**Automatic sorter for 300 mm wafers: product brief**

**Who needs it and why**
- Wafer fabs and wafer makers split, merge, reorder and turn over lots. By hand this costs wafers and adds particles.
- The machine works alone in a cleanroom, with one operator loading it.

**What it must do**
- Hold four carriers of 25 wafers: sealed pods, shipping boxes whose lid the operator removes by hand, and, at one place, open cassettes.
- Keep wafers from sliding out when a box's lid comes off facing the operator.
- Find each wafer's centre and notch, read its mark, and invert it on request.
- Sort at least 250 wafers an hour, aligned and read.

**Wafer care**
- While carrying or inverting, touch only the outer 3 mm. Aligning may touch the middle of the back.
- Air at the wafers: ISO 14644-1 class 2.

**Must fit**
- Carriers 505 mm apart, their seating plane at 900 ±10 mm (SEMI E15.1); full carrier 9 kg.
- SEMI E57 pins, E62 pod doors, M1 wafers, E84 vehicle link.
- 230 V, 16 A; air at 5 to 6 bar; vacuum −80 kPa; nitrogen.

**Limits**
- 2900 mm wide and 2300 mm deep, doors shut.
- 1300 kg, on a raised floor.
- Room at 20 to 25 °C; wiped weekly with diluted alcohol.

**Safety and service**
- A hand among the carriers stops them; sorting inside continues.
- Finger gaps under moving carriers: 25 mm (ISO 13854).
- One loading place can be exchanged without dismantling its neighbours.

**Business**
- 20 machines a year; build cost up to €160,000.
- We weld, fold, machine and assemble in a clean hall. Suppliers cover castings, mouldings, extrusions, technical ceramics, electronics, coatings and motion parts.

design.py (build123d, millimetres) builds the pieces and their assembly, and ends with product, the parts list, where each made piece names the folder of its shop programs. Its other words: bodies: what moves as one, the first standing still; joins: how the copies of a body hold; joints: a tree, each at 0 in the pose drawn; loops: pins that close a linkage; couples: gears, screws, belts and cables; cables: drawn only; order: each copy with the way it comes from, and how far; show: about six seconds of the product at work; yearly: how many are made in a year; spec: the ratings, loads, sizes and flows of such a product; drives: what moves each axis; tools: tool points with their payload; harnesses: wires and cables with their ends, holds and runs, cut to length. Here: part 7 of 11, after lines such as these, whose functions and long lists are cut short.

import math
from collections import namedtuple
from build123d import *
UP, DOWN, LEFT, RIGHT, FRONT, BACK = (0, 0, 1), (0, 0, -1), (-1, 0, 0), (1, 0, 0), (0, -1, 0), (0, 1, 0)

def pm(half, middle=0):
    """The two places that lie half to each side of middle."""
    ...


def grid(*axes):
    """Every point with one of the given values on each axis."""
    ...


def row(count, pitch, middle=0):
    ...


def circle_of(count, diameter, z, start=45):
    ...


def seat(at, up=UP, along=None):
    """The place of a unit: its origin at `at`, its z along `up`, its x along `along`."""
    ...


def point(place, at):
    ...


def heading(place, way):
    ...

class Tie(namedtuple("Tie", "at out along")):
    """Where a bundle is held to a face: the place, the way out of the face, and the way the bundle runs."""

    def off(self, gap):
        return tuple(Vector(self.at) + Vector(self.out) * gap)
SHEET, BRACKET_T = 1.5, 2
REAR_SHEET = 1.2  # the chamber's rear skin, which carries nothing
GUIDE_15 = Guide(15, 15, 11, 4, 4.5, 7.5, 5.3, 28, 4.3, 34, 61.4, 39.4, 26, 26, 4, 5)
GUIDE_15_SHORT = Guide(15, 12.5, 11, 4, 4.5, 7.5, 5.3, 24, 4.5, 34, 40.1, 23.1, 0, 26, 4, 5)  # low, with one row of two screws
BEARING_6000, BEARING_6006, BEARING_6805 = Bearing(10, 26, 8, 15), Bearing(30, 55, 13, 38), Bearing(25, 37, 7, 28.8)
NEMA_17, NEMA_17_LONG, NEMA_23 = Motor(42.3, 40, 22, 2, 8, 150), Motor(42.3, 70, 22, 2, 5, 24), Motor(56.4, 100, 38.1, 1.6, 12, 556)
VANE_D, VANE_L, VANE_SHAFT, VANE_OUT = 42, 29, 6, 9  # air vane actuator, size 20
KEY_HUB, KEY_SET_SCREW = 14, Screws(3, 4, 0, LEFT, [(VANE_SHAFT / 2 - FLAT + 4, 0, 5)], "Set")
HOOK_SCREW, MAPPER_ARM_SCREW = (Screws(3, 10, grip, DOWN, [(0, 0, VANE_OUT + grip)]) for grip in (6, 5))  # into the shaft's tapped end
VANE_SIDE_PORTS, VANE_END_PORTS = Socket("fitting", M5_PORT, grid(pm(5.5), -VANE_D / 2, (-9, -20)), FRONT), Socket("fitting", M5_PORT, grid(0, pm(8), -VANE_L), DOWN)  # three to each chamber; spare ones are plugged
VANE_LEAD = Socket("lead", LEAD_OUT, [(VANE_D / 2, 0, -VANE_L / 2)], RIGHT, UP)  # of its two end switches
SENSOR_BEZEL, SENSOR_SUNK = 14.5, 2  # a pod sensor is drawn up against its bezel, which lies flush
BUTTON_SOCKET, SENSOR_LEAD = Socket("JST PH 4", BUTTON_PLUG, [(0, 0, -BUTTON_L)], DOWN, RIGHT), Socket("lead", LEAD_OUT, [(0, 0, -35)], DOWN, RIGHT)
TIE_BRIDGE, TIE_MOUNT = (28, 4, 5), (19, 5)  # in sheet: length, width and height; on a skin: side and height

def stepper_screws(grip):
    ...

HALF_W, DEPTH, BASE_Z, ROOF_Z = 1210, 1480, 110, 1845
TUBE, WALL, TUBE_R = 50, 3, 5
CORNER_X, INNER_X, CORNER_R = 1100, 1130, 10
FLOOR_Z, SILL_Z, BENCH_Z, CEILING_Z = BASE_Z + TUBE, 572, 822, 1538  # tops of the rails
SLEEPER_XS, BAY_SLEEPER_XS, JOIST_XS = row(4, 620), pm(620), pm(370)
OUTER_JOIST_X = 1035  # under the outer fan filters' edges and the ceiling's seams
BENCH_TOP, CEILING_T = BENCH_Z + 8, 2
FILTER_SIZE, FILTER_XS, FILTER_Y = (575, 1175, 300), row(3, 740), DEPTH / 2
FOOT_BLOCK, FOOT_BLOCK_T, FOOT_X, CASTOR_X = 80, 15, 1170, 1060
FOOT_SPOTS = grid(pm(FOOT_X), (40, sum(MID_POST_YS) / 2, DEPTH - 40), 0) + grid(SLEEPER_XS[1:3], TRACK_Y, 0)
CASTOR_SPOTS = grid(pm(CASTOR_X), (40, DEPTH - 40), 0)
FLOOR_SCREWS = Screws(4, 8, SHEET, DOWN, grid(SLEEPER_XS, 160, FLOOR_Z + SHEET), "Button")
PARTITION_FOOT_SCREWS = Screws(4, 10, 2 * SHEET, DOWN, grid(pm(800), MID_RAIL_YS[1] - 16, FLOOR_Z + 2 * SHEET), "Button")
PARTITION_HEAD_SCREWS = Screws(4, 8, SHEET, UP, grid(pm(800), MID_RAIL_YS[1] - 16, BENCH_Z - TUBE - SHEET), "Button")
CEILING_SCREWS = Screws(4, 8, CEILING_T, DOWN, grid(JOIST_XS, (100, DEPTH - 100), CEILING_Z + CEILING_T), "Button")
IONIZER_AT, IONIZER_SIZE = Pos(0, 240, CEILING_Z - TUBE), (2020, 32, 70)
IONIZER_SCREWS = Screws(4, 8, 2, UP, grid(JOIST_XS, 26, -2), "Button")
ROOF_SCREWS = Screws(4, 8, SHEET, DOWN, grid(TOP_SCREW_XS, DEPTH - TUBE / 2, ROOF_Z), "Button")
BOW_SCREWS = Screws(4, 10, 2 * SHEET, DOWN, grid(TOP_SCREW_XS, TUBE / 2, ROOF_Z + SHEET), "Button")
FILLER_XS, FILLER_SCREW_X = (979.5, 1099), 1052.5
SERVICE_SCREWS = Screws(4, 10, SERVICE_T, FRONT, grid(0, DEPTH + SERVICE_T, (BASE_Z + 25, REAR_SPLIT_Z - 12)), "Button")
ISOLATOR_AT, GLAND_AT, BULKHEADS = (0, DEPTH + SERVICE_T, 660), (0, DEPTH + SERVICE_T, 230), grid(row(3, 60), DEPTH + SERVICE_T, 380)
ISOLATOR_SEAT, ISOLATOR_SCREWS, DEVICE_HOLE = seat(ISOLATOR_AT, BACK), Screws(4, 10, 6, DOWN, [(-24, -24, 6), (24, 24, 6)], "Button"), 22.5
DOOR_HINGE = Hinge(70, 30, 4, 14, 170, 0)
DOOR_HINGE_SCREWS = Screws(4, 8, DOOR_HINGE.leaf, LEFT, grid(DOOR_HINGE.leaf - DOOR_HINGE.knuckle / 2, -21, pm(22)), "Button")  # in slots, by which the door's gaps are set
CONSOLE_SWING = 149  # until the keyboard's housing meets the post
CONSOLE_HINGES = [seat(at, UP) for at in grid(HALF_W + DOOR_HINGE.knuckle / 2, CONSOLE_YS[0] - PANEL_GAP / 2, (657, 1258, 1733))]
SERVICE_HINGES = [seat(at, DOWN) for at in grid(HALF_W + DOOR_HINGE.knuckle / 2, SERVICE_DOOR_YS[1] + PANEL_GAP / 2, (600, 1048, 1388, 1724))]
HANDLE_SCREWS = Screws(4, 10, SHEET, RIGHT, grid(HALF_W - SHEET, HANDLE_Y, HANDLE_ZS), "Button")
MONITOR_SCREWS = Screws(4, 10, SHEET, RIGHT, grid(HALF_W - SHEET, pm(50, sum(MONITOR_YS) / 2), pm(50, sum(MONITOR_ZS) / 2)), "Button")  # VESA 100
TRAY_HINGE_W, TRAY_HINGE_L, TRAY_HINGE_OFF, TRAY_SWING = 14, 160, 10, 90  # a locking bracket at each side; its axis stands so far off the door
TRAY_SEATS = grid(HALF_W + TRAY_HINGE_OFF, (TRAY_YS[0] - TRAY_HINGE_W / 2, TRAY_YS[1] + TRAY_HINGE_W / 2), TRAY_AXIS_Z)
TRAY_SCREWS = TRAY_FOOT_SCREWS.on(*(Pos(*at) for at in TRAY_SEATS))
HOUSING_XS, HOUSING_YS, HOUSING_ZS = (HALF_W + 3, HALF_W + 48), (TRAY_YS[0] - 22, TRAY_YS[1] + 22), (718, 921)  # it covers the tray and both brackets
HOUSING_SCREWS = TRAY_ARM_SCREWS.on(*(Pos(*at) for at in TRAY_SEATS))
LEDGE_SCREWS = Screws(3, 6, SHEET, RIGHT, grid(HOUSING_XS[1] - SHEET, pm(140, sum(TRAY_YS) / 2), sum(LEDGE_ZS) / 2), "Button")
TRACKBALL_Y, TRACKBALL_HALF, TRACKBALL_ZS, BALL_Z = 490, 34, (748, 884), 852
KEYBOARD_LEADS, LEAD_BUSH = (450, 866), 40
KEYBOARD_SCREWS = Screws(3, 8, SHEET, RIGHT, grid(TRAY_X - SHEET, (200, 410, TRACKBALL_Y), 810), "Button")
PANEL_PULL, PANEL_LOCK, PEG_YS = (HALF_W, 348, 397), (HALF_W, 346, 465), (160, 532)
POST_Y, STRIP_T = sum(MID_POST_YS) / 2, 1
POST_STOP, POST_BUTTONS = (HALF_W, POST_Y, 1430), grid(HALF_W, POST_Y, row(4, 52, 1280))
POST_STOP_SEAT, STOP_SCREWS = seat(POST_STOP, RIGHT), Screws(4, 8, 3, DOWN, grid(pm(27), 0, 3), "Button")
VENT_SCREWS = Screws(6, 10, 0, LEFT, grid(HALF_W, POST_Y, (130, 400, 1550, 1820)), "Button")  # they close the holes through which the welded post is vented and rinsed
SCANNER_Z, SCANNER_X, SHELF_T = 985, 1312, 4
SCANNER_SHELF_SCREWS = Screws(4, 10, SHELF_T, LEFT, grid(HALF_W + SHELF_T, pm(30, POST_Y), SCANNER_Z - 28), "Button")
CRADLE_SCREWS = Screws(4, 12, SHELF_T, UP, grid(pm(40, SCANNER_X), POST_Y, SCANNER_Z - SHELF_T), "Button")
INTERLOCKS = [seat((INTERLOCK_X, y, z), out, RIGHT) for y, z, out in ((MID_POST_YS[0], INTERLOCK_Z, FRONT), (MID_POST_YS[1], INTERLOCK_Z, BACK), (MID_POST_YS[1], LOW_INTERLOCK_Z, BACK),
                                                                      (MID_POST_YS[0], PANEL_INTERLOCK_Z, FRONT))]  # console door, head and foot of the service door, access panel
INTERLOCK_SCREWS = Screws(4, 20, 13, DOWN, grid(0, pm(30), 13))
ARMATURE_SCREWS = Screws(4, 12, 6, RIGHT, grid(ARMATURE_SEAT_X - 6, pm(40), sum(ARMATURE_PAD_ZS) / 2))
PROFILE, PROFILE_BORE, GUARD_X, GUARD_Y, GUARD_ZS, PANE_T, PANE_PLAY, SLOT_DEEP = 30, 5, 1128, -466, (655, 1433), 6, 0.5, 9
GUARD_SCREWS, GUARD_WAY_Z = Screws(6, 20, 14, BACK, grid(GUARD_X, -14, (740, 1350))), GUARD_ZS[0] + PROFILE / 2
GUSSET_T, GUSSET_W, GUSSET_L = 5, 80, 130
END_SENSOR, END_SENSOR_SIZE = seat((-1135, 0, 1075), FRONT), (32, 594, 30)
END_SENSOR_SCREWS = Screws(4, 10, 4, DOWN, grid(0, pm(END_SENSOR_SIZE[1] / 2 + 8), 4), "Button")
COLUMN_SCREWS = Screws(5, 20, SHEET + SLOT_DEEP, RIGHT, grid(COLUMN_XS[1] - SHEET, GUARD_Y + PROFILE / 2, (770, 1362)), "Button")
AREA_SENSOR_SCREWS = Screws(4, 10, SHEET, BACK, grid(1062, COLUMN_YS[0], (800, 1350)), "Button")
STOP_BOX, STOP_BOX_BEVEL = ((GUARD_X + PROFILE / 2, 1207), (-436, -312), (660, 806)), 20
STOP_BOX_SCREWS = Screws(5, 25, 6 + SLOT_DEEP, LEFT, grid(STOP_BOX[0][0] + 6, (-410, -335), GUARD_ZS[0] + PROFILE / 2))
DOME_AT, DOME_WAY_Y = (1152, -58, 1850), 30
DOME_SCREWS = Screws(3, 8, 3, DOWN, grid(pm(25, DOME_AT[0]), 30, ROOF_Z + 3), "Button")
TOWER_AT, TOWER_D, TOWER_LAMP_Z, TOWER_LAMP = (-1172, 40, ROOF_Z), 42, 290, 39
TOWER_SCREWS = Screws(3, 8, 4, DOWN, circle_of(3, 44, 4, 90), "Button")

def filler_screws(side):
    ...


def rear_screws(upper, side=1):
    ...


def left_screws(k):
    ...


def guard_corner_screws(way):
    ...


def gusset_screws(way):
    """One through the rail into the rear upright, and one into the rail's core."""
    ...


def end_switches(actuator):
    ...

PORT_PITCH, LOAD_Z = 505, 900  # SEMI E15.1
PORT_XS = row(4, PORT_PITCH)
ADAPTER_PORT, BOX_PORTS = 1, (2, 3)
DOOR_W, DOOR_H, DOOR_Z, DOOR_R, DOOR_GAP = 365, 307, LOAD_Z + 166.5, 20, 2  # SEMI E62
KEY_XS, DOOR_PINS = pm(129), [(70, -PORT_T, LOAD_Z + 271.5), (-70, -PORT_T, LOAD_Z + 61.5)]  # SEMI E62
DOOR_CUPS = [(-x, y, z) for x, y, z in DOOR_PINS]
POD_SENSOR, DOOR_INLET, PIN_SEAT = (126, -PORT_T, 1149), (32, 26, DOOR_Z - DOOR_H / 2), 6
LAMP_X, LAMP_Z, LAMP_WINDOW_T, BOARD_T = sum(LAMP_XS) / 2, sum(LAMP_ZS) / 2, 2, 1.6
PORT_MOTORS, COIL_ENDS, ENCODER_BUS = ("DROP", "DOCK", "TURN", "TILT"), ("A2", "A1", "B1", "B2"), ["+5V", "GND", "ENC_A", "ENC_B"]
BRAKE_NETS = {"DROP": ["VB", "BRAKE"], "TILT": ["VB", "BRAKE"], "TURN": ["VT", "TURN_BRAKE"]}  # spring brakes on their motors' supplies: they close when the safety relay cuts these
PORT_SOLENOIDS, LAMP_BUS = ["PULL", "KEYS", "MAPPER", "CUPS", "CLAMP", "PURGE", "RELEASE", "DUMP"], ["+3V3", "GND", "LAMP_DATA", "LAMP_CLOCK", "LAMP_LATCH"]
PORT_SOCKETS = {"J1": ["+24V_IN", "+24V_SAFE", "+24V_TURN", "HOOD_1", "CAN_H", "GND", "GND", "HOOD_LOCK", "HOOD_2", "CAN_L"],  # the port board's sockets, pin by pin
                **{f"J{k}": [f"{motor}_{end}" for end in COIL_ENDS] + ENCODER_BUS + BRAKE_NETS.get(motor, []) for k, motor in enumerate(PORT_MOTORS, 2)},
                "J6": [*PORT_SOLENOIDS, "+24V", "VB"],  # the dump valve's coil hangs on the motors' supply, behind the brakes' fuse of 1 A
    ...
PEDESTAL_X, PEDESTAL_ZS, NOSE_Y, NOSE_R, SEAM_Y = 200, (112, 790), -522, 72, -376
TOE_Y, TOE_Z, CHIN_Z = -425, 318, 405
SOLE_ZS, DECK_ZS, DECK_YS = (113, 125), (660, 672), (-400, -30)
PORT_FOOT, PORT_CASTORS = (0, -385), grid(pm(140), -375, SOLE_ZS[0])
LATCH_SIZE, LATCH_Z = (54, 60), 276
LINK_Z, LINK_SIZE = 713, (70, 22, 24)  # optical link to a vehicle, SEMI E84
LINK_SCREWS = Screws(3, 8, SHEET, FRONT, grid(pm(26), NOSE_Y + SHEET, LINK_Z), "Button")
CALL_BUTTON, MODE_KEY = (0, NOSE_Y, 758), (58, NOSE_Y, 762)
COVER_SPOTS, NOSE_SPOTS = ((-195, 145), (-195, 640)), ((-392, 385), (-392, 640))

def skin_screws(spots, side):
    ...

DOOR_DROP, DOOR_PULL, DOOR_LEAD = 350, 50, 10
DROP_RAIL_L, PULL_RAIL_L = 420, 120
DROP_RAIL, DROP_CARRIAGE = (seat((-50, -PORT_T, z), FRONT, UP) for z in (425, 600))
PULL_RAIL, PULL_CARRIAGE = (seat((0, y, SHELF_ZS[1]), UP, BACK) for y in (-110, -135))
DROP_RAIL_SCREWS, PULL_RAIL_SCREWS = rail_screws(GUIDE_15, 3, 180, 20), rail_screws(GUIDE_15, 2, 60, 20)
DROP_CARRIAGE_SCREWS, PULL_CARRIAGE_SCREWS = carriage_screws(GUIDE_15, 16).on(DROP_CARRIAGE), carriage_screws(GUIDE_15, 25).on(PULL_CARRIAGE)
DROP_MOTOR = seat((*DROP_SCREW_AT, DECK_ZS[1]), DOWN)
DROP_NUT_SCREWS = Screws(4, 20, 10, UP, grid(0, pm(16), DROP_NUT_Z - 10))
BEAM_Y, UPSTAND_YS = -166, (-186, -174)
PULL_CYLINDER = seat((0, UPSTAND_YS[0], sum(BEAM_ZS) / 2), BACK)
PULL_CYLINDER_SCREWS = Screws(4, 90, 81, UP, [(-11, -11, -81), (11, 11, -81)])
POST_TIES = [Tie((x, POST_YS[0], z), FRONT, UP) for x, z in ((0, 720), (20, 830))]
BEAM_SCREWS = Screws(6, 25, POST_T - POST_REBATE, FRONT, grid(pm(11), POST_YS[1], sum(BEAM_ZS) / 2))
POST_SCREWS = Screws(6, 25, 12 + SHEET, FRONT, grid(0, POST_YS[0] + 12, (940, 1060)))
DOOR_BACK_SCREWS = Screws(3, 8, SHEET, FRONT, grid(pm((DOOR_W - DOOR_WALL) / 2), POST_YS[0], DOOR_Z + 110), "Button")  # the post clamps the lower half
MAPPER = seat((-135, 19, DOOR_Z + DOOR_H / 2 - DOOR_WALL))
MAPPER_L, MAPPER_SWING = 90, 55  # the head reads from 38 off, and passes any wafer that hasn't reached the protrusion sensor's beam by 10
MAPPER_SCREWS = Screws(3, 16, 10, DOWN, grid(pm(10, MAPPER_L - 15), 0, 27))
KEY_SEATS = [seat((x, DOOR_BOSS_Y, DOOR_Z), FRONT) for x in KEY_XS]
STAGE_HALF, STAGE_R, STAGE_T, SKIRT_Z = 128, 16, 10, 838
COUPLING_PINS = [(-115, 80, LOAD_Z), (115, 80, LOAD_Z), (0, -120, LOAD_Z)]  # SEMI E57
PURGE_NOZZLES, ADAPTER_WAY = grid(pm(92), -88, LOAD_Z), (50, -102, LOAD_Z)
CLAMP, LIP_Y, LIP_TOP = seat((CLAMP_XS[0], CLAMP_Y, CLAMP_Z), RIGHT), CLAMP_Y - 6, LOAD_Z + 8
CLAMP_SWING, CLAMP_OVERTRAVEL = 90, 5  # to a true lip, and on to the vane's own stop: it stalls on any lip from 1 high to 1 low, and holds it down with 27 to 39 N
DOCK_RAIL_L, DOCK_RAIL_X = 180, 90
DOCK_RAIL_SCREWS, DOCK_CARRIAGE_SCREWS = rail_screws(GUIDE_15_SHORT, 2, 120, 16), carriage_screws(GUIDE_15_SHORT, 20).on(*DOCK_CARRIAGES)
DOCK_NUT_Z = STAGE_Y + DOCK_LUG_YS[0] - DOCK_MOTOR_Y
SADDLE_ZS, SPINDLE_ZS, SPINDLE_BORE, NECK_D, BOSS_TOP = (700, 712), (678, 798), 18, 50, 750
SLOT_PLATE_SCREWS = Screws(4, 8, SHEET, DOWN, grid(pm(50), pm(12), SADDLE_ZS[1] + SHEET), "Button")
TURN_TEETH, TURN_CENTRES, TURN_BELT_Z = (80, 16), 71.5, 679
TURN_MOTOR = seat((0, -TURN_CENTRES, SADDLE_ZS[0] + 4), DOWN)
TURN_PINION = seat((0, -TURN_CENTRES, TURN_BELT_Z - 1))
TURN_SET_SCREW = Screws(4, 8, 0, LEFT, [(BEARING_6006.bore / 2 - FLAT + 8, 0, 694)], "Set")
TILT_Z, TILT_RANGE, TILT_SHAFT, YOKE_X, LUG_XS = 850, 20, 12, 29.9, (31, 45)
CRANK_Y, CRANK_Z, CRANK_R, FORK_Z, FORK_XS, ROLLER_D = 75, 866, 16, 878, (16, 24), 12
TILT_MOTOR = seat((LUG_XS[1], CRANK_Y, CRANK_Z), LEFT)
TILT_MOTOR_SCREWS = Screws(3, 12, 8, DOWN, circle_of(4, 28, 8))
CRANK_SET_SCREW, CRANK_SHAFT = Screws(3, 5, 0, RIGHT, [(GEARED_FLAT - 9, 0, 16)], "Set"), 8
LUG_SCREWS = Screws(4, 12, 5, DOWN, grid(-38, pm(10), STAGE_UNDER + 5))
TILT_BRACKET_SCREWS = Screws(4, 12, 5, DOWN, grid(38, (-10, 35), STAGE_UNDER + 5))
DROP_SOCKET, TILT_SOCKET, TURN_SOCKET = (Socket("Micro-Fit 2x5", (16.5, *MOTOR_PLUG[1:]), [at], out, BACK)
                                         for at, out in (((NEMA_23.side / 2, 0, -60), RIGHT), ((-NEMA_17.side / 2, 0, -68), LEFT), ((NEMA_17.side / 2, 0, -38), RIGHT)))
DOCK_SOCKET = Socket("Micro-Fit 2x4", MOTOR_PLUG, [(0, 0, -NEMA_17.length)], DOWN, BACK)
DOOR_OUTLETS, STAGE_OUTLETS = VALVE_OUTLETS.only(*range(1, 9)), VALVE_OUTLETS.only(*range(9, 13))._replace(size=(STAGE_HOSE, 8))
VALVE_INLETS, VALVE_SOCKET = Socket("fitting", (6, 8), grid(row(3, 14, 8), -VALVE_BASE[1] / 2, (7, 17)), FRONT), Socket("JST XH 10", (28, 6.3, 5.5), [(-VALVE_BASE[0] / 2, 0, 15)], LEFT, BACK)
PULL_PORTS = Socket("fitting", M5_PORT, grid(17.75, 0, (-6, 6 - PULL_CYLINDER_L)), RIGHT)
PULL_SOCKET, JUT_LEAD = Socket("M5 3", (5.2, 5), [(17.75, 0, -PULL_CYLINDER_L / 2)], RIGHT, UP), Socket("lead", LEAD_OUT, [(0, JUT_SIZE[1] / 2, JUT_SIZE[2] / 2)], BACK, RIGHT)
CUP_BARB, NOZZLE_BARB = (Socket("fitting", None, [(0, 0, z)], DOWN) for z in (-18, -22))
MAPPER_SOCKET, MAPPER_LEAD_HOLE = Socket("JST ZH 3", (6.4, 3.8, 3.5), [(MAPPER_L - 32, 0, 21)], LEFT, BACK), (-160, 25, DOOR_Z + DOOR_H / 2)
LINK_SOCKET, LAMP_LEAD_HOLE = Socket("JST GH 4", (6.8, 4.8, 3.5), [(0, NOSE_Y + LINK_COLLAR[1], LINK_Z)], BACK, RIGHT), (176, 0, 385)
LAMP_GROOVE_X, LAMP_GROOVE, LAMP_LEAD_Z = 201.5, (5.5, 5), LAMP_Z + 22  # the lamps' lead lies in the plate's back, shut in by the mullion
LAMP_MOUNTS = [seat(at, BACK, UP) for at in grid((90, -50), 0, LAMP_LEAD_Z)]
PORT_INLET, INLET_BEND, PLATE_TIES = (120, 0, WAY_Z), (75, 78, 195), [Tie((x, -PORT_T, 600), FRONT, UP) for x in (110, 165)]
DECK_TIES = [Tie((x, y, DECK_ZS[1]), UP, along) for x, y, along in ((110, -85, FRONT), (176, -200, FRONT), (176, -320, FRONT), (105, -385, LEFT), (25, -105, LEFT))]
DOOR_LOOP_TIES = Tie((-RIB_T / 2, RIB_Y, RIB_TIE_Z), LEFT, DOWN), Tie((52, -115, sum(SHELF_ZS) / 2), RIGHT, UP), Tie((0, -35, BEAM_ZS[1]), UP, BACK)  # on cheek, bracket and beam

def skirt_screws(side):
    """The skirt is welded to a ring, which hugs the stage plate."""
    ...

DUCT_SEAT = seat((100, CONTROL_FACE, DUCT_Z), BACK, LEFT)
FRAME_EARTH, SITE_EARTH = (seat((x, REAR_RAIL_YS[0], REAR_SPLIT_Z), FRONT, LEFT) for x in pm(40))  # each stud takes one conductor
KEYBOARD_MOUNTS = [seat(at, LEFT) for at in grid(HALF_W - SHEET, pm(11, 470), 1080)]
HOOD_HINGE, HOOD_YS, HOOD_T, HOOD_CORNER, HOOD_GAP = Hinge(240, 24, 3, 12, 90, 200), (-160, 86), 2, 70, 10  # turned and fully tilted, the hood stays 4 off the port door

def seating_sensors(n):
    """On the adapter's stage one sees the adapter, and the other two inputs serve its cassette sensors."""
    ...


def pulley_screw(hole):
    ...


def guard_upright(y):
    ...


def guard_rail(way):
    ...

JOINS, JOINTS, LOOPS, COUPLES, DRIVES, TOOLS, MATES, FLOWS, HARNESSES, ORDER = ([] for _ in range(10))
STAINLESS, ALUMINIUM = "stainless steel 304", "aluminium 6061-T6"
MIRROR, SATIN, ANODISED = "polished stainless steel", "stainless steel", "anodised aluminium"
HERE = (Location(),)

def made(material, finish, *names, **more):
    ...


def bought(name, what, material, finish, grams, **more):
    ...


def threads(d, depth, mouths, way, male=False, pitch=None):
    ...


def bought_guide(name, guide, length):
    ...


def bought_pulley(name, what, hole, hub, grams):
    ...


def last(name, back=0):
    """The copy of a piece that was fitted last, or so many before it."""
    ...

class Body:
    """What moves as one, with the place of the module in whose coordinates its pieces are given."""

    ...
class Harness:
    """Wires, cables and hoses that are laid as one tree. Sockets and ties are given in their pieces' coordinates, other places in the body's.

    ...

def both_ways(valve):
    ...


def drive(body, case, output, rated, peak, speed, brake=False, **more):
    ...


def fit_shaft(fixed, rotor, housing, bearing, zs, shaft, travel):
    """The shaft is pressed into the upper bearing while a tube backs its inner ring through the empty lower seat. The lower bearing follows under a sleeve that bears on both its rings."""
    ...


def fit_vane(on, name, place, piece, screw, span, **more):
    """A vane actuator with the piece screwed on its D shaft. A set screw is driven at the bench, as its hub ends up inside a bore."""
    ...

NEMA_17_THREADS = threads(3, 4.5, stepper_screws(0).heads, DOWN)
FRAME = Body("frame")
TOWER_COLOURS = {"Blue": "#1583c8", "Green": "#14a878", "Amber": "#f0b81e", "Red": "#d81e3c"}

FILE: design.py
def weld_frame():
    """TIG welded in a jig, then pickled; what shows is polished."""
    def member(piece, way, at, *others, travel=60):
        steps.append(FRAME.put(piece, way, travel, [at], weld=list(others)))
        return last(piece)

    steps, origin, sides, posts = [], (0, 0, 0), {}, {}
    front = member("Front base rail", UP, origin)
    mullions = [member("Mullion", UP, (x, 0, 0), front) for x in row(len(PORT_XS) + 1, PORT_PITCH)]
    header = member("Header", UP, origin, *mullions)
    sleepers = [member("Sleeper", UP, (x, 0, FLOOR_Z), front) for x in SLEEPER_XS]
    middle = member("Middle base rail", BACK, origin, *sleepers)
    bay = [member("Bay sleeper", UP, (x, 0, FLOOR_Z), middle) for x in BAY_SLEEPER_XS]
    rear = member("Rear base rail", BACK, origin, *bay)
    for side, names in ((-1, ("Left corner post", "Left middle post", "Left rear post")), (1, ("Right corner post", "Button post", "Right rear post"))):
        out, x = (side, 0, 0), side * (INNER_X + TUBE / 2)
        first, third = member(names[0], out, origin, front, header), member(names[2], out, origin, rear)
        low = member("Rear side rail", out, (x, 0, FLOOR_Z), third, middle, travel=90)
        second = member(names[1], out, origin, low)
        for z in (BENCH_Z, CEILING_Z):
            sides[side, z] = member("Rear side rail", out, (x, 0, z), second, third, travel=90)
        rails = [("Front side rail", CEILING_Z)] + ([("Peg rail", FLOOR_Z), ("Sill rail", SILL_Z)] if side > 0 else [("Front side rail", FLOOR_Z)])
        for piece, z in rails:
            member(piece, out, (x, 0, z), first, second, travel=90)
        posts[side] = (first, second, third)
    member("Front top rail", UP, origin, posts[-1][0], posts[1][0])
    member("Middle bench rail", UP, origin, sides[-1, BENCH_Z], sides[1, BENCH_Z])
    for piece in ("Rear bench rail", "Rear ceiling rail", "Rear top rail"):
        member(piece, BACK, origin, posts[-1][2], posts[1][2])
    for x in JOIST_XS:
        member("Joist", UP, (x, 0, CEILING_Z), header, last("Rear ceiling rail"))
    for side in (-1, 1):
        joist = member("Joist", UP, (side * OUTER_JOIST_X, 0, CEILING_Z), header, last("Rear ceiling rail"))
        member("Ceiling wing", (-side, 0, 0), Pos(0, 0, CEILING_Z + CEILING_T / 2) * Rot(0, 90 - 90 * side, 0), joist, sides[side, CEILING_Z], travel=120)
    for (x, y, z), over, rail in zip(FOOT_SPOTS, [*posts[-1], *posts[1], *sleepers[1:3]], [front, None, rear] * 2 + [None] * 2):
        if rail:
            member("Corner plate", DOWN, (math.copysign((FOOT_X + CASTOR_X) / 2, x), y, z), over, rail)
        else:
            member("Foot block", DOWN, (x, y, z), over)
    member("Port ledge", DOWN, origin, front)
    for z in (GUARD_ZS[0] - GUSSET_T, GUARD_ZS[1]):
        member("Guard gusset", FRONT, (0, 0, z), posts[1][0])
    steps += fit_earth(SITE_EARTH, "Rear bench rail") + fit_earth(FRAME_EARTH, "Rear bench rail")
    return steps + [FRAME.put("Levelling foot", DOWN, 50, FOOT_SPOTS), FRAME.put("Cabinet castor", DOWN, 20, [(x, y, BASE_Z - FOOT_BLOCK_T) for x, y, _ in CASTOR_SPOTS])]


def fit_floors():
    out = [(0, 0, 20), (0, DEPTH, 0)]
    return [FRAME.lead("Chamber floor", out), FRAME.screw(FLOOR_SCREWS), FRAME.put("Partition", BACK, DEPTH / 2),
            FRAME.screw(PARTITION_FOOT_SCREWS), FRAME.screw(PARTITION_HEAD_SCREWS), FRAME.lead("Bay floor", out)]


def fit_roof():
    steps = [FRAME.put("Ionizer bar", DOWN, 30, [IONIZER_AT]), FRAME.screw(IONIZER_SCREWS.on(IONIZER_AT)), FRAME.lead("Ceiling", [(0, 0, 20), (0, DEPTH, 0)]), FRAME.screw(CEILING_SCREWS),
             FRAME.put("Fan filter unit", UP, 320, grid(FILTER_XS, FILTER_Y, CEILING_Z + CEILING_T), rests=last("Ceiling")), FRAME.put("Roof", UP, 20), FRAME.screw(ROOF_SCREWS)]
    bow = [FRAME.put("Bowed cover", UP, 10)] + [FRAME.put("Bow end", (side, 0, 0), 10, [(side * (CORNER_X - 1 - SHEET / 2), 0, 0)], weld=last("Bowed cover")) for side in (-1, 1)]
    steps += FRAME.group("bow", bow, FRONT, 60) + [FRAME.screw(BOW_SCREWS), FRAME.put("Dome camera", UP, 80, [DOME_AT]), FRAME.screw(DOME_SCREWS)]
    tower = FRAME.at(Pos(*TOWER_AT))
    names = tower.copies("Tower stem")
    for k, colour in enumerate(TOWER_COLOURS):
        names += tower.copies(f"{colour} lamp", [(0, 0, TOWER_LAMP_Z + k * TOWER_LAMP)])
    return steps + [tower.step(names, UP, 20), tower.screw(TOWER_SCREWS)]


def fit_skins():
    turned_over = Pos(0, 2 * DEPTH + SHEET, 0) * Rot(0, 0, 180)
    steps = [FRAME.put("Duct lid", BACK, 20, [DUCT_SEAT], snap=last("Wiring duct"))]
    for k, piece in enumerate(("Left front panel", "Left rear panel")):
        steps += [FRAME.put(piece, LEFT, 20), FRAME.screw(left_screws(k))]
    for side, place in ((1, Location()), (-1, turned_over)):
        steps += [FRAME.put("Filler panel", FRONT, 30, [Pos(side * FILLER_SCREW_X, -SHEET / 2, 0) * Rot(0, 0, 90 - 90 * side)]), FRAME.screw(filler_screws(side)),
                  FRAME.put("Rear panel", BACK, 20, [Pos(0, (REAR_SHEET - SHEET) * (side < 0), 0) * place]), FRAME.screw(rear_screws(True, side)), FRAME.put("Bay panel", BACK, 20, [place]), FRAME.screw(rear_screws(False, side))]
    return steps


def fit_earth(place, piece):
    """A ring terminal lies under the nut."""
    return [FRAME.at(place).put("Earth stud", UP, 20, weld=last(piece)), FRAME.at(place).put("Earth nut", UP, 20, [(0, 0, 4)])]


def fit_services():
    return [FRAME.put("Service plate", BACK, 20), FRAME.screw(SERVICE_SCREWS), FRAME.put("Isolator", BACK, 70, [ISOLATOR_SEAT]), FRAME.screw(ISOLATOR_SCREWS.on(ISOLATOR_SEAT)),
            FRAME.put("Mains gland", BACK, 20, [seat(GLAND_AT, BACK)]), FRAME.put("Bulkhead union", BACK, 30, [seat(at, BACK) for at in BULKHEADS])]


def fit_interlock(place):
    return [FRAME.at(place).put("Interlock switch", UP, 20), FRAME.at(place).screw(INTERLOCK_SCREWS)]


def fit_low_interlock(place):
    """It goes in through the opening, before that is shut."""
    return [{"put": step["put"], "path": [heading(place, (0, 0, 40)), (120, 0, 0)]} for step in fit_interlock(place)]


def fit_armatures(door, piece, places):
    return [door.put("Armature pad", LEFT, 30, places, weld=last(piece)), door.put("Interlock magnet", LEFT, 30, places), door.screw(ARMATURE_SCREWS.on(*places))]


def hang_door(door, piece, bench, hinges, swing, *interlocks):
    """Its hinges are welded on in a jig and it is fitted out at the bench; then it is shimmed in its opening and screwed to the post."""
    welded = [door.unit("Door hinge moving", RIGHT, 20, [place], (FRAME, "Door hinge fixed"), weld=last(piece)) for place in hinges]
    steps = door.group(door.name, [bench[0], *welded, *fit_armatures(door, piece, interlocks), *bench[1:]], RIGHT, 40) + [FRAME.screw(DOOR_HINGE_SCREWS.on(*hinges))]
    FRAME.joint("hinge", door, point(hinges[1], (0, 0, 0)), heading(hinges[1], DOWN), (0, swing), holds_by="hand")
    return [step for place in interlocks[1:] for step in fit_low_interlock(place)] + steps + fit_interlock(interlocks[0])


def fit_access_panel():
    panel, lock = Body("access panel"), Body("panel lock")
    steps = [panel.put("Access panel", RIGHT, 10)]
    pegs = [(HALF_W - SHEET, PEG_YS[0], FLOOR_Z - TUBE / 2)] + grid(HALF_W - SHEET, PEG_YS, SILL_Z - TUBE + 12)  # the guard lock holds the fourth corner
    steps += [panel.put("Panel peg", LEFT, 30, [seat(at, LEFT) for at in pegs], weld=last("Access panel")),  # stud welded
              *fit_armatures(panel, "Access panel", INTERLOCKS[3:]),
              panel.put("Panel pull", RIGHT, 20, [seat(PANEL_PULL, RIGHT, UP)], snap=last("Access panel")),
              panel.put("Lock barrel", RIGHT, 45, [seat(PANEL_LOCK, RIGHT, UP)], snap=last("Access panel"))]
    tongue = lock.lead("Lock tongue", [(-120, 0, 0), (0, -170, 0)], [seat(PANEL_LOCK, RIGHT, UP)]) | {"turn": {"at": PANEL_LOCK, "axis": RIGHT, "angle": 90}}
    FRAME.joint("slide", panel, pegs[0], RIGHT, (0, 80), comes_out=True, after={lock.name: 90})
    panel.joint("hinge", lock, PANEL_LOCK, RIGHT, (0, 90), holds_by=[last("Lock tongue"), last("Lock barrel")])
    return [*fit_low_interlock(INTERLOCKS[3]), *panel.group("access panel", steps, RIGHT, 80), tongue]


def fit_operator_end():
    console, service, tray = Body("console door"), Body("service door"), Body("keyboard tray")
    bench = [console.put("Console door", RIGHT, 10), console.put("Tie mount", LEFT, 30, KEYBOARD_MOUNTS, glue=last("Console door")),
             console.put("Lead bush", RIGHT, 15, [seat((HALF_W, *KEYBOARD_LEADS), RIGHT)], snap=last("Console door"))]
    steps = hang_door(console, "Console door", bench, CONSOLE_HINGES, CONSOLE_SWING, INTERLOCKS[0])
    bench = [service.put("Service door", RIGHT, 10), service.put("Door stiffener", LEFT, 30, weld=last("Service door")), service.put("Door window", LEFT, 30, glue=last("Service door")), service.put("Door handle", RIGHT, 20), service.screw(HANDLE_SCREWS)]
    steps += hang_door(service, "Service door", bench, SERVICE_HINGES, DOOR_HINGE.swing, *INTERLOCKS[1:3])
    steps += [console.unit("Monitor", RIGHT, 30, HERE, (console, "Monitor screen")), console.screw(MONITOR_SCREWS)]
    keys = [tray.put("Keyboard tray", RIGHT, 10)]
    for at in TRAY_SEATS:
        keys.append(tray.unit("Tray hinge moving", RIGHT, 50, [at], (console, "Tray hinge fixed"), weld=last("Keyboard tray")))
    keys += [tray.put("Keyboard", RIGHT, 50),
             tray.step(tray.copies("Trackball case") + tray.copies("Trackball", [seat((HOUSING_XS[1] + 4, TRACKBALL_Y, BALL_Z), RIGHT)]), RIGHT, 50), tray.screw(KEYBOARD_SCREWS)]
    keys += tray.group("keyboard housing", [tray.put("Keyboard housing", RIGHT, 10), tray.put("Keyboard ledge", RIGHT, 15), tray.screw(LEDGE_SCREWS)], RIGHT, 70) + [tray.screw(HOUSING_SCREWS)]
    steps += tray.group("tray", keys, RIGHT, 30) + [console.screw(TRAY_SCREWS)]
    console.joint("hinge", tray, TRAY_SEATS[1], FRONT, (0, TRAY_SWING), holds_by=[last("Tray hinge moving"), last("Tray hinge fixed")])
    scanner = [(SCANNER_X, POST_Y, SCANNER_Z)]
    return steps + fit_access_panel() + [FRAME.put("Scanner shelf", RIGHT, 20), FRAME.screw(SCANNER_SHELF_SCREWS), FRAME.put("Scanner cradle", UP, 20, scanner), FRAME.screw(CRADLE_SCREWS),
                                         FRAME.put("Hand scanner", UP, 30, scanner, rests=last("Scanner cradle"))]


def fit_buttons():
    """Each is connected in front of its hole and then pushed straight in."""
    stop, buttons, post = FRAME.at(POST_STOP_SEAT), [seat((x + STRIP_T, y, z), RIGHT) for x, y, z in POST_BUTTONS], last("Button post")
    return [stop.step(stop.copies("Stop shroud") + stop.copies("Stop mushroom", [(0, 0, 3)]), UP, 55), stop.screw(STOP_SCREWS), FRAME.screw(VENT_SCREWS), FRAME.put("Button strip", RIGHT, 20, glue=post),
            FRAME.put("White button", RIGHT, 30, [buttons[0], *buttons[2:]], snap=post), FRAME.put("Green button", RIGHT, 30, buttons[1:2], snap=post)]


def fit_guard():
    steps = [FRAME.put("Guard rear upright", FRONT, 20, [guard_upright(-PROFILE / 2)]), FRAME.screw(GUARD_SCREWS), FRAME.put("Guard bottom rail", FRONT, 150, [guard_rail(UP)]), *map(FRAME.screw, gusset_screws(UP)),
             FRAME.put("Guard pane", FRONT, 460), FRAME.put("Guard front upright", FRONT, 40, [guard_upright(GUARD_Y + PROFILE / 2)]), FRAME.screw(guard_corner_screws(UP)),
             FRAME.put("Guard top rail", FRONT, 480, [guard_rail(DOWN)]), *map(FRAME.screw, gusset_screws(DOWN)), FRAME.screw(guard_corner_screws(DOWN)),
             FRAME.put("Sensor column", FRONT, 70), FRAME.screw(COLUMN_SCREWS), FRAME.put("Area sensor", LEFT, 50), FRAME.screw(AREA_SENSOR_SCREWS)]
    station = FRAME.copies("Stop station") + FRAME.copies("Stop station lid") + FRAME.copies("Station mushroom", [seat((sum(STOP_BOX[0]) / 2 + 6, STOP_BOX[1][0] - 3, 758), FRONT)])
    return steps + [FRAME.step(station, RIGHT, 20), FRAME.screw(STOP_BOX_SCREWS), FRAME.put("End sensor", FRONT, 30, [END_SENSOR]), FRAME.screw(END_SENSOR_SCREWS.on(END_SENSOR))]


# ---- Load ports
made(ALUMINIUM, "#dfe1e8 paint", "Port plate", "Port door")
made(ALUMINIUM, ANODISED, "Door post", "Door beam", "Door bracket", "Mapper arm", "Cheek", "Port deck", "Dock bracket", "Dock saddle", "Turn pulley", "Tilt yoke", "Tilt lug", "Tilt bracket", "Stage plate")
made(STAINLESS, MIRROR, "Right pedestal cover", "Left pedestal cover", "Pedestal nose", "Nose cap", "Kick plate", "Link visor", "Stage skirt")
made(ALUMINIUM, ANODISED, "Port sole", threads=threads(12, 12, [(*PORT_FOOT, SOLE_ZS[0])], UP))
made(STAINLESS, SATIN, "Door back", "Slot plate")
made("stainless steel 303", SATIN, "Latch key", "Clamp hook", "Door pin", "Turn spindle")
made("stainless steel 420", SATIN, "Coupling pin", "Tilt shaft", "Tilt crank")
made("acrylic", "#14183c plastic", "Lamp window")
made("FR4", "yellow plastic", "Lamp board")
made("FR4", "green plastic", "Port board")
bought("Port valves", "manifold of eight solenoid valves 10 wide, with through ports for air, vacuum and nitrogen, a double pilot check under the clamp's valve, which keeps it clamped without air, and the last valve exhausting the supply when unpowered, 24 V", "aluminium", "aluminium", 550)
bought_guide("Drop", GUIDE_15, DROP_RAIL_L)
bought_guide("Pull", GUIDE_15, PULL_RAIL_L)
bought_guide("Dock", GUIDE_15_SHORT, DOCK_RAIL_L)
DROP_UNIT, DOCK_UNIT = "ball screw stepper motor 23 x 56 with brake and absolute encoder, 12 x 10, 556 long, 24 V 2.8 A", "cleanroom lead screw stepper 42 x 40, Tr8 x 8, 150 long, tapped nut, absolute encoder, 24 V 1.7 A"
bought("Drop motor", DROP_UNIT, "laminated steel", "black paint", 1050)
bought("Drop screw", DROP_UNIT, "bearing steel", "ground steel", 500)
bought("Drop nut", DROP_UNIT, "bearing steel", "ground steel", 150)
bought("Dock motor", DOCK_UNIT, "laminated steel", "black paint", 274, threads=NEMA_17_THREADS)
bought("Dock screw", DOCK_UNIT, STAINLESS, SATIN, 51)
bought("Dock nut", DOCK_UNIT, "brass", "brass", 14, threads=threads(3, 4, grid(pm(8), 0, DOCK_NUT_Z), DOWN))
PULL_UNIT, TURN_UNIT, TILT_UNIT = "compact air cylinder 20 x 50 with two end switches, long rod with outside thread M8", "cleanroom stepper 42 x 48 of 0.55 N m with a spring brake of 0.6 N m, 22 long, D shaft 5, absolute encoder, 24 V 2 A", "flat stepper 42 x 21 of 0.16 N m with spring brake 16 long, absolute encoder 8 long and planetary gearbox 27 to 1, 35 long, D shaft 8, 3 N m, 24 V 1 A"
bought("Pull cylinder", PULL_UNIT, "aluminium", "aluminium", 192)
bought("Pull rod", PULL_UNIT, "stainless steel", SATIN, 60, threads=threads(8, 12, [(0, 0, BEAM_Y - UPSTAND_YS[0])], UP, True))
bought("Turn motor", TURN_UNIT, "laminated steel", "black paint", 480, threads=NEMA_17_THREADS)
bought("Turn motor shaft", TURN_UNIT, "steel", "ground steel", 8)
bought("Tilt motor", TILT_UNIT, "laminated steel", "black paint", 560, threads=threads(3, 5, circle_of(4, 28, 0), DOWN))
bought("Tilt motor shaft", TILT_UNIT, "steel", "ground steel", 19)
bought("Turn bearing inner", "BEARING 6006", "bearing steel", "ground steel", 40)
bought("Turn bearing outer", "BEARING 6006", "bearing steel", "ground steel", 76)
bought_pulley("Turn pinion", "timing pulley HTD 3M, 16 teeth, bore 5", NEMA_17_LONG.shaft, 14, 8)
bought("Turn belt", "timing belt HTD 3M, 9 wide, 300 long", "rubber PU", "black rubber", 7)
bought("Cam roller", "cam follower 12 x 8, stud M4", "stainless steel", SATIN, 8, threads=threads(4, 7, [(0, 0, 0)], DOWN, True))
bought("Tilt bush", "flanged composite bush 12 x 14 x 12", "bronze", "bronze", 5)
bought("Steady bush", "sintered bush 8 x 12 x 12", "bronze", "bronze", 5)
bought("Purge nozzle", "nitrogen purge nozzle M10 with sprung FKM seat, for 2 tube", "stainless steel", "black plastic", 12, threads=threads(10, STAGE_T, [(0, 0, 0)], DOWN, True))
bought("Door cup", "flat silicone vacuum cup 22 on a stem M5, with a barb 8 long for hose 4 x 2.5", "stainless steel", "#8a8f6a plastic", 3, threads=threads(5, 7, [(0, 0, -3)], DOWN, True))
bought("Pod sensor", "photoelectric sensor M12 with a bezel, background suppression with a taught distance, 24 V", "stainless steel", "black plastic", 18, threads=threads(12, 28, [(0, 0, -SENSOR_SUNK)], DOWN, True, 1))

bought("Mapping sensor", "reflective twin laser wafer mapping sensor, 24 V", "aluminium", "black plastic", 25)
bought("Protrusion sensor", "flat laser sensor with background suppression, range 320, 24 V", "PBT", "black plastic", 8)
bought("Load button", "lit push button 16, 24 V", "stainless steel", "#2c4a78 plastic", 18, threads=threads(16, 20, [(0, 0, 0)], DOWN, True, 1))
bought("Call button", "snap-in push button 16, round, 24 V", "PC", "light grey plastic", 8)
bought("Mode key", "snap-in lit push button 16, oblong, 24 V", "PC", "white plastic", 10)
bought("Nose latch", "snap-in flush pull 54 x 60", "ABS", "dark grey plastic", 18)
bought("Optical link", "optical link SEMI E84 with RS-485 port, 24 V", "ABS", "black plastic", 60, threads=threads(3, 8, grid(pm(26), NOSE_Y, LINK_Z), FRONT))
bought("Port foot", "levelling foot M12 x 116, base 40, stainless, lockable", "stainless steel", SATIN, 200, threads=threads(12, 27, [(0, 0, SOLE_ZS[0])], UP, True))
bought("Port castor", "swivel castor 38, stem M10", "stainless steel", SATIN, 110, threads=threads(10, 11, [(0, 0, 0)], UP, True))


def crank_angle(tilt):
    """How far the crank stands above the stage's y axis when its roller lies in the fork."""
    rise = CRANK_Y * math.sin(math.radians(tilt)) + (CRANK_Z - TILT_Z) * math.cos(math.radians(tilt))
    return math.degrees(math.asin((FORK_Z - TILT_Z - rise) / CRANK_R)) - tilt


def waits_for(n, *moves):
    """What must move before a joint of this port's stage does. The adapter's stage moves only with the hood shut and locked."""
    first = {name: value for name, value in moves if value} | ({"hood": HOOD_HINGE.swing} if n == ADAPTER_PORT else {})
    return {"after": first} if first else {}


def fit_door_drive(port, drop, pull):
    steps = [port.put("Drop rail", FRONT, 30, [DROP_RAIL]), port.screw(DROP_RAIL_SCREWS.on(DROP_RAIL)), drop.put("Drop carriage", UP, 80, [DROP_CARRIAGE])]
    steps += drop.group(f"{pull.name} guide", [drop.put("Door bracket", UP, 10), drop.put("Pull rail", UP, 30, [PULL_RAIL]), drop.screw(PULL_RAIL_SCREWS.on(PULL_RAIL)),
                                               pull.put("Pull carriage", BACK, 130, [PULL_CARRIAGE])], FRONT, 30)
    steps += [drop.screw(DROP_CARRIAGE_SCREWS), drop.put("Drop nut", UP, 40, [DROP_MOTOR]), drop.screw(DROP_NUT_SCREWS.on(DROP_MOTOR))]
    steps += [pull.put("Door beam", BACK, 190), pull.screw(PULL_CARRIAGE_SCREWS),
              drop.unit("Pull cylinder", FRONT, 45, [PULL_CYLINDER], (pull, "Pull rod")), drop.screw(PULL_CYLINDER_SCREWS.on(PULL_CYLINDER))]
    port.joint("slide", drop, point(DROP_CARRIAGE, (0, 0, 0)), UP, (-DOOR_DROP, 0), after={pull.name: DOOR_PULL})
    drop.joint("slide", pull, point(PULL_CARRIAGE, (0, 0, 0)), BACK, (0, DOOR_PULL))
    drive(pull, last("Pull cylinder"), last("Pull rod"), 118, 157, 60)
    return steps


def fit_door(n, pull):
    steps = [pull.put("Port door", BACK, 10), pull.put("Door pin", FRONT, 15, [seat(at, FRONT) for at in DOOR_PINS], press=last("Port door")),
             pull.put("Door cup", FRONT, 15, [seat(at, FRONT) for at in DOOR_CUPS]), pull.put("Pod sensor", FRONT, 40, [seat(POD_SENSOR, FRONT)])]
    for side, place in zip(("left", "right"), KEY_SEATS):
        steps += fit_vane(pull, f"{side} key {n}", place, "Latch key", KEY_SET_SCREW, (-90, 0))
    steps += fit_vane(pull, f"mapper {n}", MAPPER, "Mapper arm", MAPPER_ARM_SCREW, (-MAPPER_SWING, 0), after={pull.name: DOOR_PULL, f"door drop {n}": -40})
    arm = Body(f"mapper {n}", pull.place * MAPPER)
    steps += [arm.put("Mapping sensor", UP, 20), arm.screw(MAPPER_SCREWS), pull.put("Door back", BACK, 20), pull.screw(DOOR_BACK_SCREWS), pull.put("Door post", BACK, 20), pull.screw(POST_SCREWS)]
    return pull.group(f"door {n}", steps, BACK, 60) + [pull.screw(BEAM_SCREWS)]


def fit_saddle(n, dock, turn):
    motor, width = Body(f"turn motor {n}", dock.place), BEARING_6006.width
    steps = [dock.put("Dock saddle", UP, 10), *fit_shaft(dock, turn, "Dock saddle", "Turn bearing", (SADDLE_ZS[0], BOSS_TOP - width), "Turn spindle", 80)]
    steps += [turn.put("Turn pulley", DOWN, 30), turn.screw(TURN_SET_SCREW),
              dock.unit("Turn motor", UP, 40, [TURN_MOTOR], (motor, "Turn motor shaft")), dock.screw(stepper_screws(4).on(TURN_MOTOR)),
              motor.put("Turn pinion", DOWN, 25, [TURN_PINION]), motor.screw(pulley_screw(NEMA_17_LONG.shaft).on(TURN_PINION)),
              dock.wind("Turn belt", seat((0, 0, TURN_BELT_Z), UP, FRONT)),
              dock.put("Slot plate", UP, 95), dock.screw(SLOT_PLATE_SCREWS)]
    dock.joint("hinge", motor, (0, -TURN_CENTRES, SADDLE_ZS[1]), UP)
    COUPLES.append({"follows": motor.name, "drive": turn.name, "between": [last("Turn pinion"), last("Turn pulley")], "belt": last("Turn belt")})
    drive(turn, last("Turn motor"), last("Turn motor shaft"), 2, 2.7, 60, True)
    return dock.group(f"saddle {n}", steps, UP, 60) + [dock.screw(DOCK_CARRIAGE_SCREWS)]


def fit_stage(n, turn, lean):
    stage = Body(f"tilt {n}", turn.place * Pos(0, 0, TILT_Z) * Rot(lean, 0, 0) * Pos(0, 0, -TILT_Z))
    crank = Body(f"tilt crank {n}", stage.place * TILT_MOTOR * Rot(0, 0, -crank_angle(lean)))
    right = [stage.put("Tilt bracket", UP, 10), stage.put("Tilt bush", LEFT, 20, [seat((LUG_XS[0], 0, TILT_Z), RIGHT)], press=last("Tilt bracket")), stage.put("Tilt motor", RIGHT, 30, [TILT_MOTOR])]
    right[-1]["put"] += crank.copies("Tilt motor shaft", [Rot(0, 0, 180)])
    right += [stage.screw(TILT_MOTOR_SCREWS.on(TILT_MOTOR)), crank.put("Tilt crank", UP, 20), crank.screw(CRANK_SET_SCREW), crank.put("Cam roller", UP, 15, [(CRANK_R, 0, 20)])]
    left = [stage.put("Tilt lug", UP, 10), stage.put("Tilt bush", RIGHT, 20, [seat((-LUG_XS[0], 0, TILT_Z), LEFT)], press=last("Tilt lug"))]
    plate = [stage.put("Stage plate", UP, 10), stage.put("Coupling pin", UP, 20, COUPLING_PINS, press=last("Stage plate")), stage.put("Purge nozzle", UP, 30, PURGE_NOZZLES), stage.put("Pod sensor", UP, 40, seating_sensors(n))]
    turn.joint("hinge", stage, (0, 0, TILT_Z), RIGHT, (-lean, TILT_RANGE - lean), **waits_for(n))
    stage.joint("hinge", crank, point(TILT_MOTOR, (0, 0, 0)), RIGHT)
    left += fit_vane(stage, f"clamp {n}", CLAMP, "Clamp hook", HOOK_SCREW, (0, CLAMP_SWING + (0 if n in (ADAPTER_PORT, *BOX_PORTS) else CLAMP_OVERTRAVEL)))
    LOOPS.append({"between": [turn.name, crank.name], "type": "slot", "at": point(crank.place, (CRANK_R, 0, 25)), "axis": heading(turn.place, RIGHT), "along": heading(turn.place, BACK)})
    drive(stage, last("Tilt motor"), last("Tilt motor shaft"), 12, 16, 10, True)
    TOOLS.append({"on": last("Stage plate"), "at": point(stage.place, (0, 0, DOOR_Z)), "payload_kg": 9})
    return [*stage.group(f"tilt drive {n}", right, RIGHT, 40), *stage.group(f"tilt lug {n}", left, LEFT, 30), *stage.group(f"stage {n}", plate, UP, 90),
            stage.screw(TILT_BRACKET_SCREWS), stage.screw(LUG_SCREWS), stage.put("Stage skirt", UP, 90), stage.screw(skirt_screws(-1)), stage.screw(skirt_screws(1))]


def fit_nose(n, port):
    steps = [port.put("Pedestal nose", UP, 10)]
    nose = last("Pedestal nose")  # laser welded, then polished
    steps += [port.put("Kick plate", DOWN, 320, weld=nose), port.put("Nose cap", UP, 20, weld=nose), port.put("Link visor", FRONT, 20, weld=nose),
              port.put("Nose latch", FRONT, 20, [seat((0, TOE_Y, LATCH_Z), FRONT)], snap=last("Kick plate")),
              port.put("Optical link", FRONT, 40), port.screw(LINK_SCREWS),
              port.put("Call button", FRONT, 35, [seat(CALL_BUTTON, FRONT)], snap=nose), port.put("Mode key", FRONT, 35, [seat(MODE_KEY, FRONT)], snap=nose)]
    return port.group(f"nose {n}", steps, FRONT, 120) + [port.screw(skin_screws(NOSE_SPOTS, side)) for side in (-1, 1)]


def port_plug(loom, ref, **more):
    return loom.plug(ref, "Port board", ref, PORT_SOCKETS[ref], keyed="by label and the lead's length", **more)


def stepper_lines(loom, ref, piece, socket, size, amps, pairs=("0.14 twisted pair robot cable", 3.8)):
    nets = PORT_SOCKETS[ref]
    loom.end(piece, piece, socket, nets)
    loom.wires(port_plug(loom, ref), piece, size, amps, nets[:4])
    loom.cable(ref, piece, *pairs, 0.1, ENCODER_BUS)


def wire_deck(n, port):
    """The three motors that stand on the deck, and the nose."""
    loom = Harness(f"Deck {n}", port, after=f"@dock drive {n}")
    stepper_lines(loom, "J2", "Drop motor", DROP_SOCKET, "AWG20", 2)
    stepper_lines(loom, "J3", "Dock motor", DOCK_SOCKET, "AWG22", 1.2)
    stepper_lines(loom, "J4", "Turn motor", TURN_SOCKET, "AWG22 flex", 1.4)
    loom.wires("J2", "Drop motor", "AWG24", 0.2, BRAKE_NETS["DROP"])
    loom.wires("J4", "Turn motor", "AWG24 flex", 0.2, BRAKE_NETS["TURN"])
    loom.cable(port_plug(loom, "J10"), loom.end("link", "Optical link", LINK_SOCKET, PORT_SOCKETS["J10"][:4]), "0.14 twisted pair cable", 3.8, 0.1)
    loom.wires("J10", loom.end("call", "Call button", BUTTON_SOCKET, ["+24V", "CALL"], keyed="by label"), "AWG26", 0.01)
    loom.wires("J10", loom.end("mode", "Mode key", BUTTON_SOCKET, ["+24V", "MODE", "MODE_LAMP"], keyed="by label"), "AWG26", 0.02)
    rear, middle, front, edge, left = (loom.tie(key, "Port deck", tie, gap) for key, tie, gap in zip(("rear", "middle", "front", "edge", "left"), DECK_TIES, (7.5, 6.5, 6.5, 5.5, 4.5)))
    plate = loom.tie("plate", "Port plate", PLATE_TIES[0], 6.5)
    loom.run("J2", 110, (75, -42, 552), plate)
    loom.run("J3", 95, (98, -42, 552), plate)
    loom.run("J4", 95, (121, -42, 552), plate)
    loom.run("J10", 205, (139, -48, 460), (139, -48, 540), plate, cover="braid")
    loom.run(plate, 150, (110, -20, 665), (110, -48, 688), rear, 145, middle, 125, front, 120, (160, -372, 678), edge, cover="ties")
    loom.run(rear, 120, (98, -118, 678), (60, -118, 676), left, 125, "Drop motor", cover="ties")
    loom.run(front, 175, (176, -390, 682), (158, -425, 706), "Dock motor")
    loom.run(edge, 235, (60, -400, 685), (50, -435, 720), (75, -405, 745), "Turn motor", cover="braid")
    loom.run(edge, 140, (50, -392, 677), (22, -420, 690), loom.fork("nose", (20, -445, 715), (0, -1, 1)), cover="braid")
    loom.run("nose", 74, "link")
    loom.run("nose", 80, "call")
    loom.run("nose", 90, "mode")


def wire_plate(n, port):
    loom = Harness(f"Valves {n}", port, after=last("Port valves"))
    loom.wires(port_plug(loom, "J6"), loom.end("valves", "Port valves", VALVE_SOCKET, PORT_SOCKETS["J6"]), "AWG26", 0.14)
    loom.run("J6", 180, (95, -34, 405), (45, -22, 375), (36, -25, 335), "valves", cover="braid")
    loom = Harness(f"Lamps {n}", port, after=last("Port valves"))
    loom.wires(port_plug(loom, "J7"), loom.plug("lamps", "Lamp board", "J1", LAMP_BUS), "AWG26", 0.05)
    loom.wires("J7", loom.end("load", "Load button", BUTTON_SOCKET, ["+24V", "LOAD", "LOAD_LAMP"]), "AWG26", 0.02)
    loom.wires("J7", loom.end("jut", "Protrusion sensor", JUT_LEAD, ["+24V", "GND", "JUT"]), "AWG28", 0.03)
    x, _, z = LAMP_LEAD_HOLE
    sunk = 2.3 - LAMP_GROOVE[1]
    low, high = loom.fork("groove foot", (LAMP_GROOVE_X, sunk, z + 45), UP), loom.fork("groove head", (LAMP_GROOVE_X, sunk, LAMP_LEAD_Z - 20), UP)
    top = [loom.tie(f"top {k + 1}", last("Tie mount", 1 - k), Tie((0, 0, TIE_MOUNT[1]), UP, FRONT), 2.3) for k in range(len(LAMP_MOUNTS))]
    loom.run("J7", 150, (174, -36, 425), (x - 2, -24, z), (x - 2, -9, z - 1), (x + 5, sunk, z + 10), (LAMP_GROOVE_X - 3, sunk, z + 30), low, cover="sleeve")
    loom.run(low, LAMP_LEAD_Z - z - 64, high, dressed=True)
    loom.run(high, 130, (LAMP_GROOVE_X - 4.5, sunk, LAMP_LEAD_Z - 4.5), (x + 8, sunk, LAMP_LEAD_Z), (x - 20, 5, LAMP_LEAD_Z), top[0], 141, top[1], 100, (-108, 28, LAMP_Z + 8), "load", cover="sleeve")
    loom.run(top[0], 70, "lamps")
    loom.run(top[-1], 75, "jut")


def wire_door(n, port):
    """It is laid in the open door; the rest hangs in a U that follows the door's drop."""
    loom = Harness(f"Door {n}", port, after=last("Mapping sensor"))
    keys, mapper, pull = map(both_ways, ("KEYS", "MAPPER", "PULL"))
    for key, back, ports, nets in (("left key", 3, VANE_SIDE_PORTS.only(1, 2), keys), ("right key", 2, VANE_SIDE_PORTS, keys * 2), ("mapper", 1, VANE_END_PORTS, mapper)):
        loom.end(key, last("Vane case", back), ports, nets)  # the left key's air comes through the right key's second pair of ports
        loom.end(f"{key} switches", last("Vane case", back), VANE_LEAD, end_switches(key.upper().replace(" ", "_")))
    for back, key in enumerate(("low cup", "high cup")):
        loom.end(key, last("Door cup", back), CUP_BARB, ["CUPS"])
    loom.end("pod", last("Pod sensor", len(seating_sensors(n))), SENSOR_LEAD, ["+24V", "GND", "POD"])
    loom.end("map", "Mapping sensor", MAPPER_SOCKET, ["+24V", "GND", "MAP"], fitted_in_place=True)
    inlet, over = loom.tape("inlet", "Port door", (12, 24, 985), RIGHT, UP, 7), loom.tape("over", "Port door", (0, -4, 1110), BACK, LEFT, 6.5)
    arm = loom.tie("arm", "Mapper arm", Tie((18, 0, 17), UP, LEFT), 1.3)
    post, upper = (loom.tie(key, "Door post", tie, 7.2) for key, tie in zip(("post", "upper"), POST_TIES))
    x, y, z = MAPPER_LEAD_HOLE
    loom.run(post, 120, upper, 165, DOOR_INLET, inlet, 165, (42, 10, 1070), over, cover="ties")
    loom.run(inlet, 175, (45, 20, 1020), (100, 19, 1000), "right key")
    loom.run(inlet, 130, (40, 30, 1012), (66, 30, 985), "low cup")
    loom.run(inlet, 215, (60, 32, 1080), (112, 35, 1138), "pod")
    loom.run(over, 210, (-55, 12, 1075), (-95, 18, 1010), "left key")
    loom.run(over, 180, (-90, 12, 1120), "mapper")
    loom.run(inlet, 245, (60, 26, 1070), (130, 19, 1102), (165, 19, 1086), "right key switches")
    loom.run(over, 122, (-60, 22, 1090), "left key switches")
    loom.run(over, 160, (-45, 8, 1140), (-50, 14, 1196), "mapper switches")
    loom.run(over, 135, (-45, 22, 1125), (-64, 30, 1155), "high cup")
    vane = loom.tie("vane", last("Vane case", 1), Tie((-VANE_D / 2, 0, -25), LEFT, UP), 1.3)
    loom.run(over, 205, (-120, 20, 1125), vane, 104, (x, y, z - 4), (-150, y, z + 20), arm, 40, "map", cover="sleeve")
    loom.later = {"after": last("Port sole")}
    loom.end("valves", "Port valves", DOOR_OUTLETS, [*pull, *keys, *mapper, "CUPS", "CUPS"])
    loom.end("pull switches", "Pull cylinder", PULL_SOCKET, end_switches("PULL"))
    port_plug(loom, "J11", fitted_in_place=True)
    for key in ("pull", "left key", "right key", "mapper"):
        loom.wires("J11", f"{key} switches", "AWG28 flex", 0.01)
    for k, net in enumerate(pull, 1):
        loom.hoses("valves", loom.end(net, "Pull cylinder", PULL_PORTS.only(k), [net]), 4)
    for first, second in (("valves", "right key"), ("right key", "left key"), ("valves", "mapper"), ("valves", "low cup"), ("valves", "high cup")):
        loom.hoses(first, second, 4)
    for sensor in ("pod", "map"):
        loom.wires(port_plug(loom, "J8"), sensor, "AWG26 flex", 0.05)
    rib, lug, beam = (loom.tie(piece, piece, tie, gap) for piece, tie, gap in zip(("Cheek", "Door bracket", "Door beam"), DOOR_LOOP_TIES, (8, 8, 7.2)))
    loom.run("valves", 315, (97, -45, 400), (135, -115, 470), (175, -185, 460), rib, cover="ties")
    loom.run("J11", 250, (168, -110, 482), (180, -185, 462), rib, cover="sleeve")
    loom.run("J8", 240, (175, -110, 490), (182, -185, 465), rib, cover="sleeve")
    loom.run(rib, 450, (165, -188, 340), (121, -158, 320), (78, -127, 340), (60, -115, 420), lug, 190, (50, -118, 625), (18, -100, 646), (2, -65, 644), beam, 135, (0, 5, 644), (0, 33, 670), post, cover="braid")
    loom.run(lug, 140, (62, -135, 618), (55, -178, 625), "PULL_A")
    loom.run(lug, 172, (64, -142, 614), (60, -216, 620), "pull switches")
    loom.run(lug, 215, (66, -150, 615), (58, -250, 618), "PULL_B")
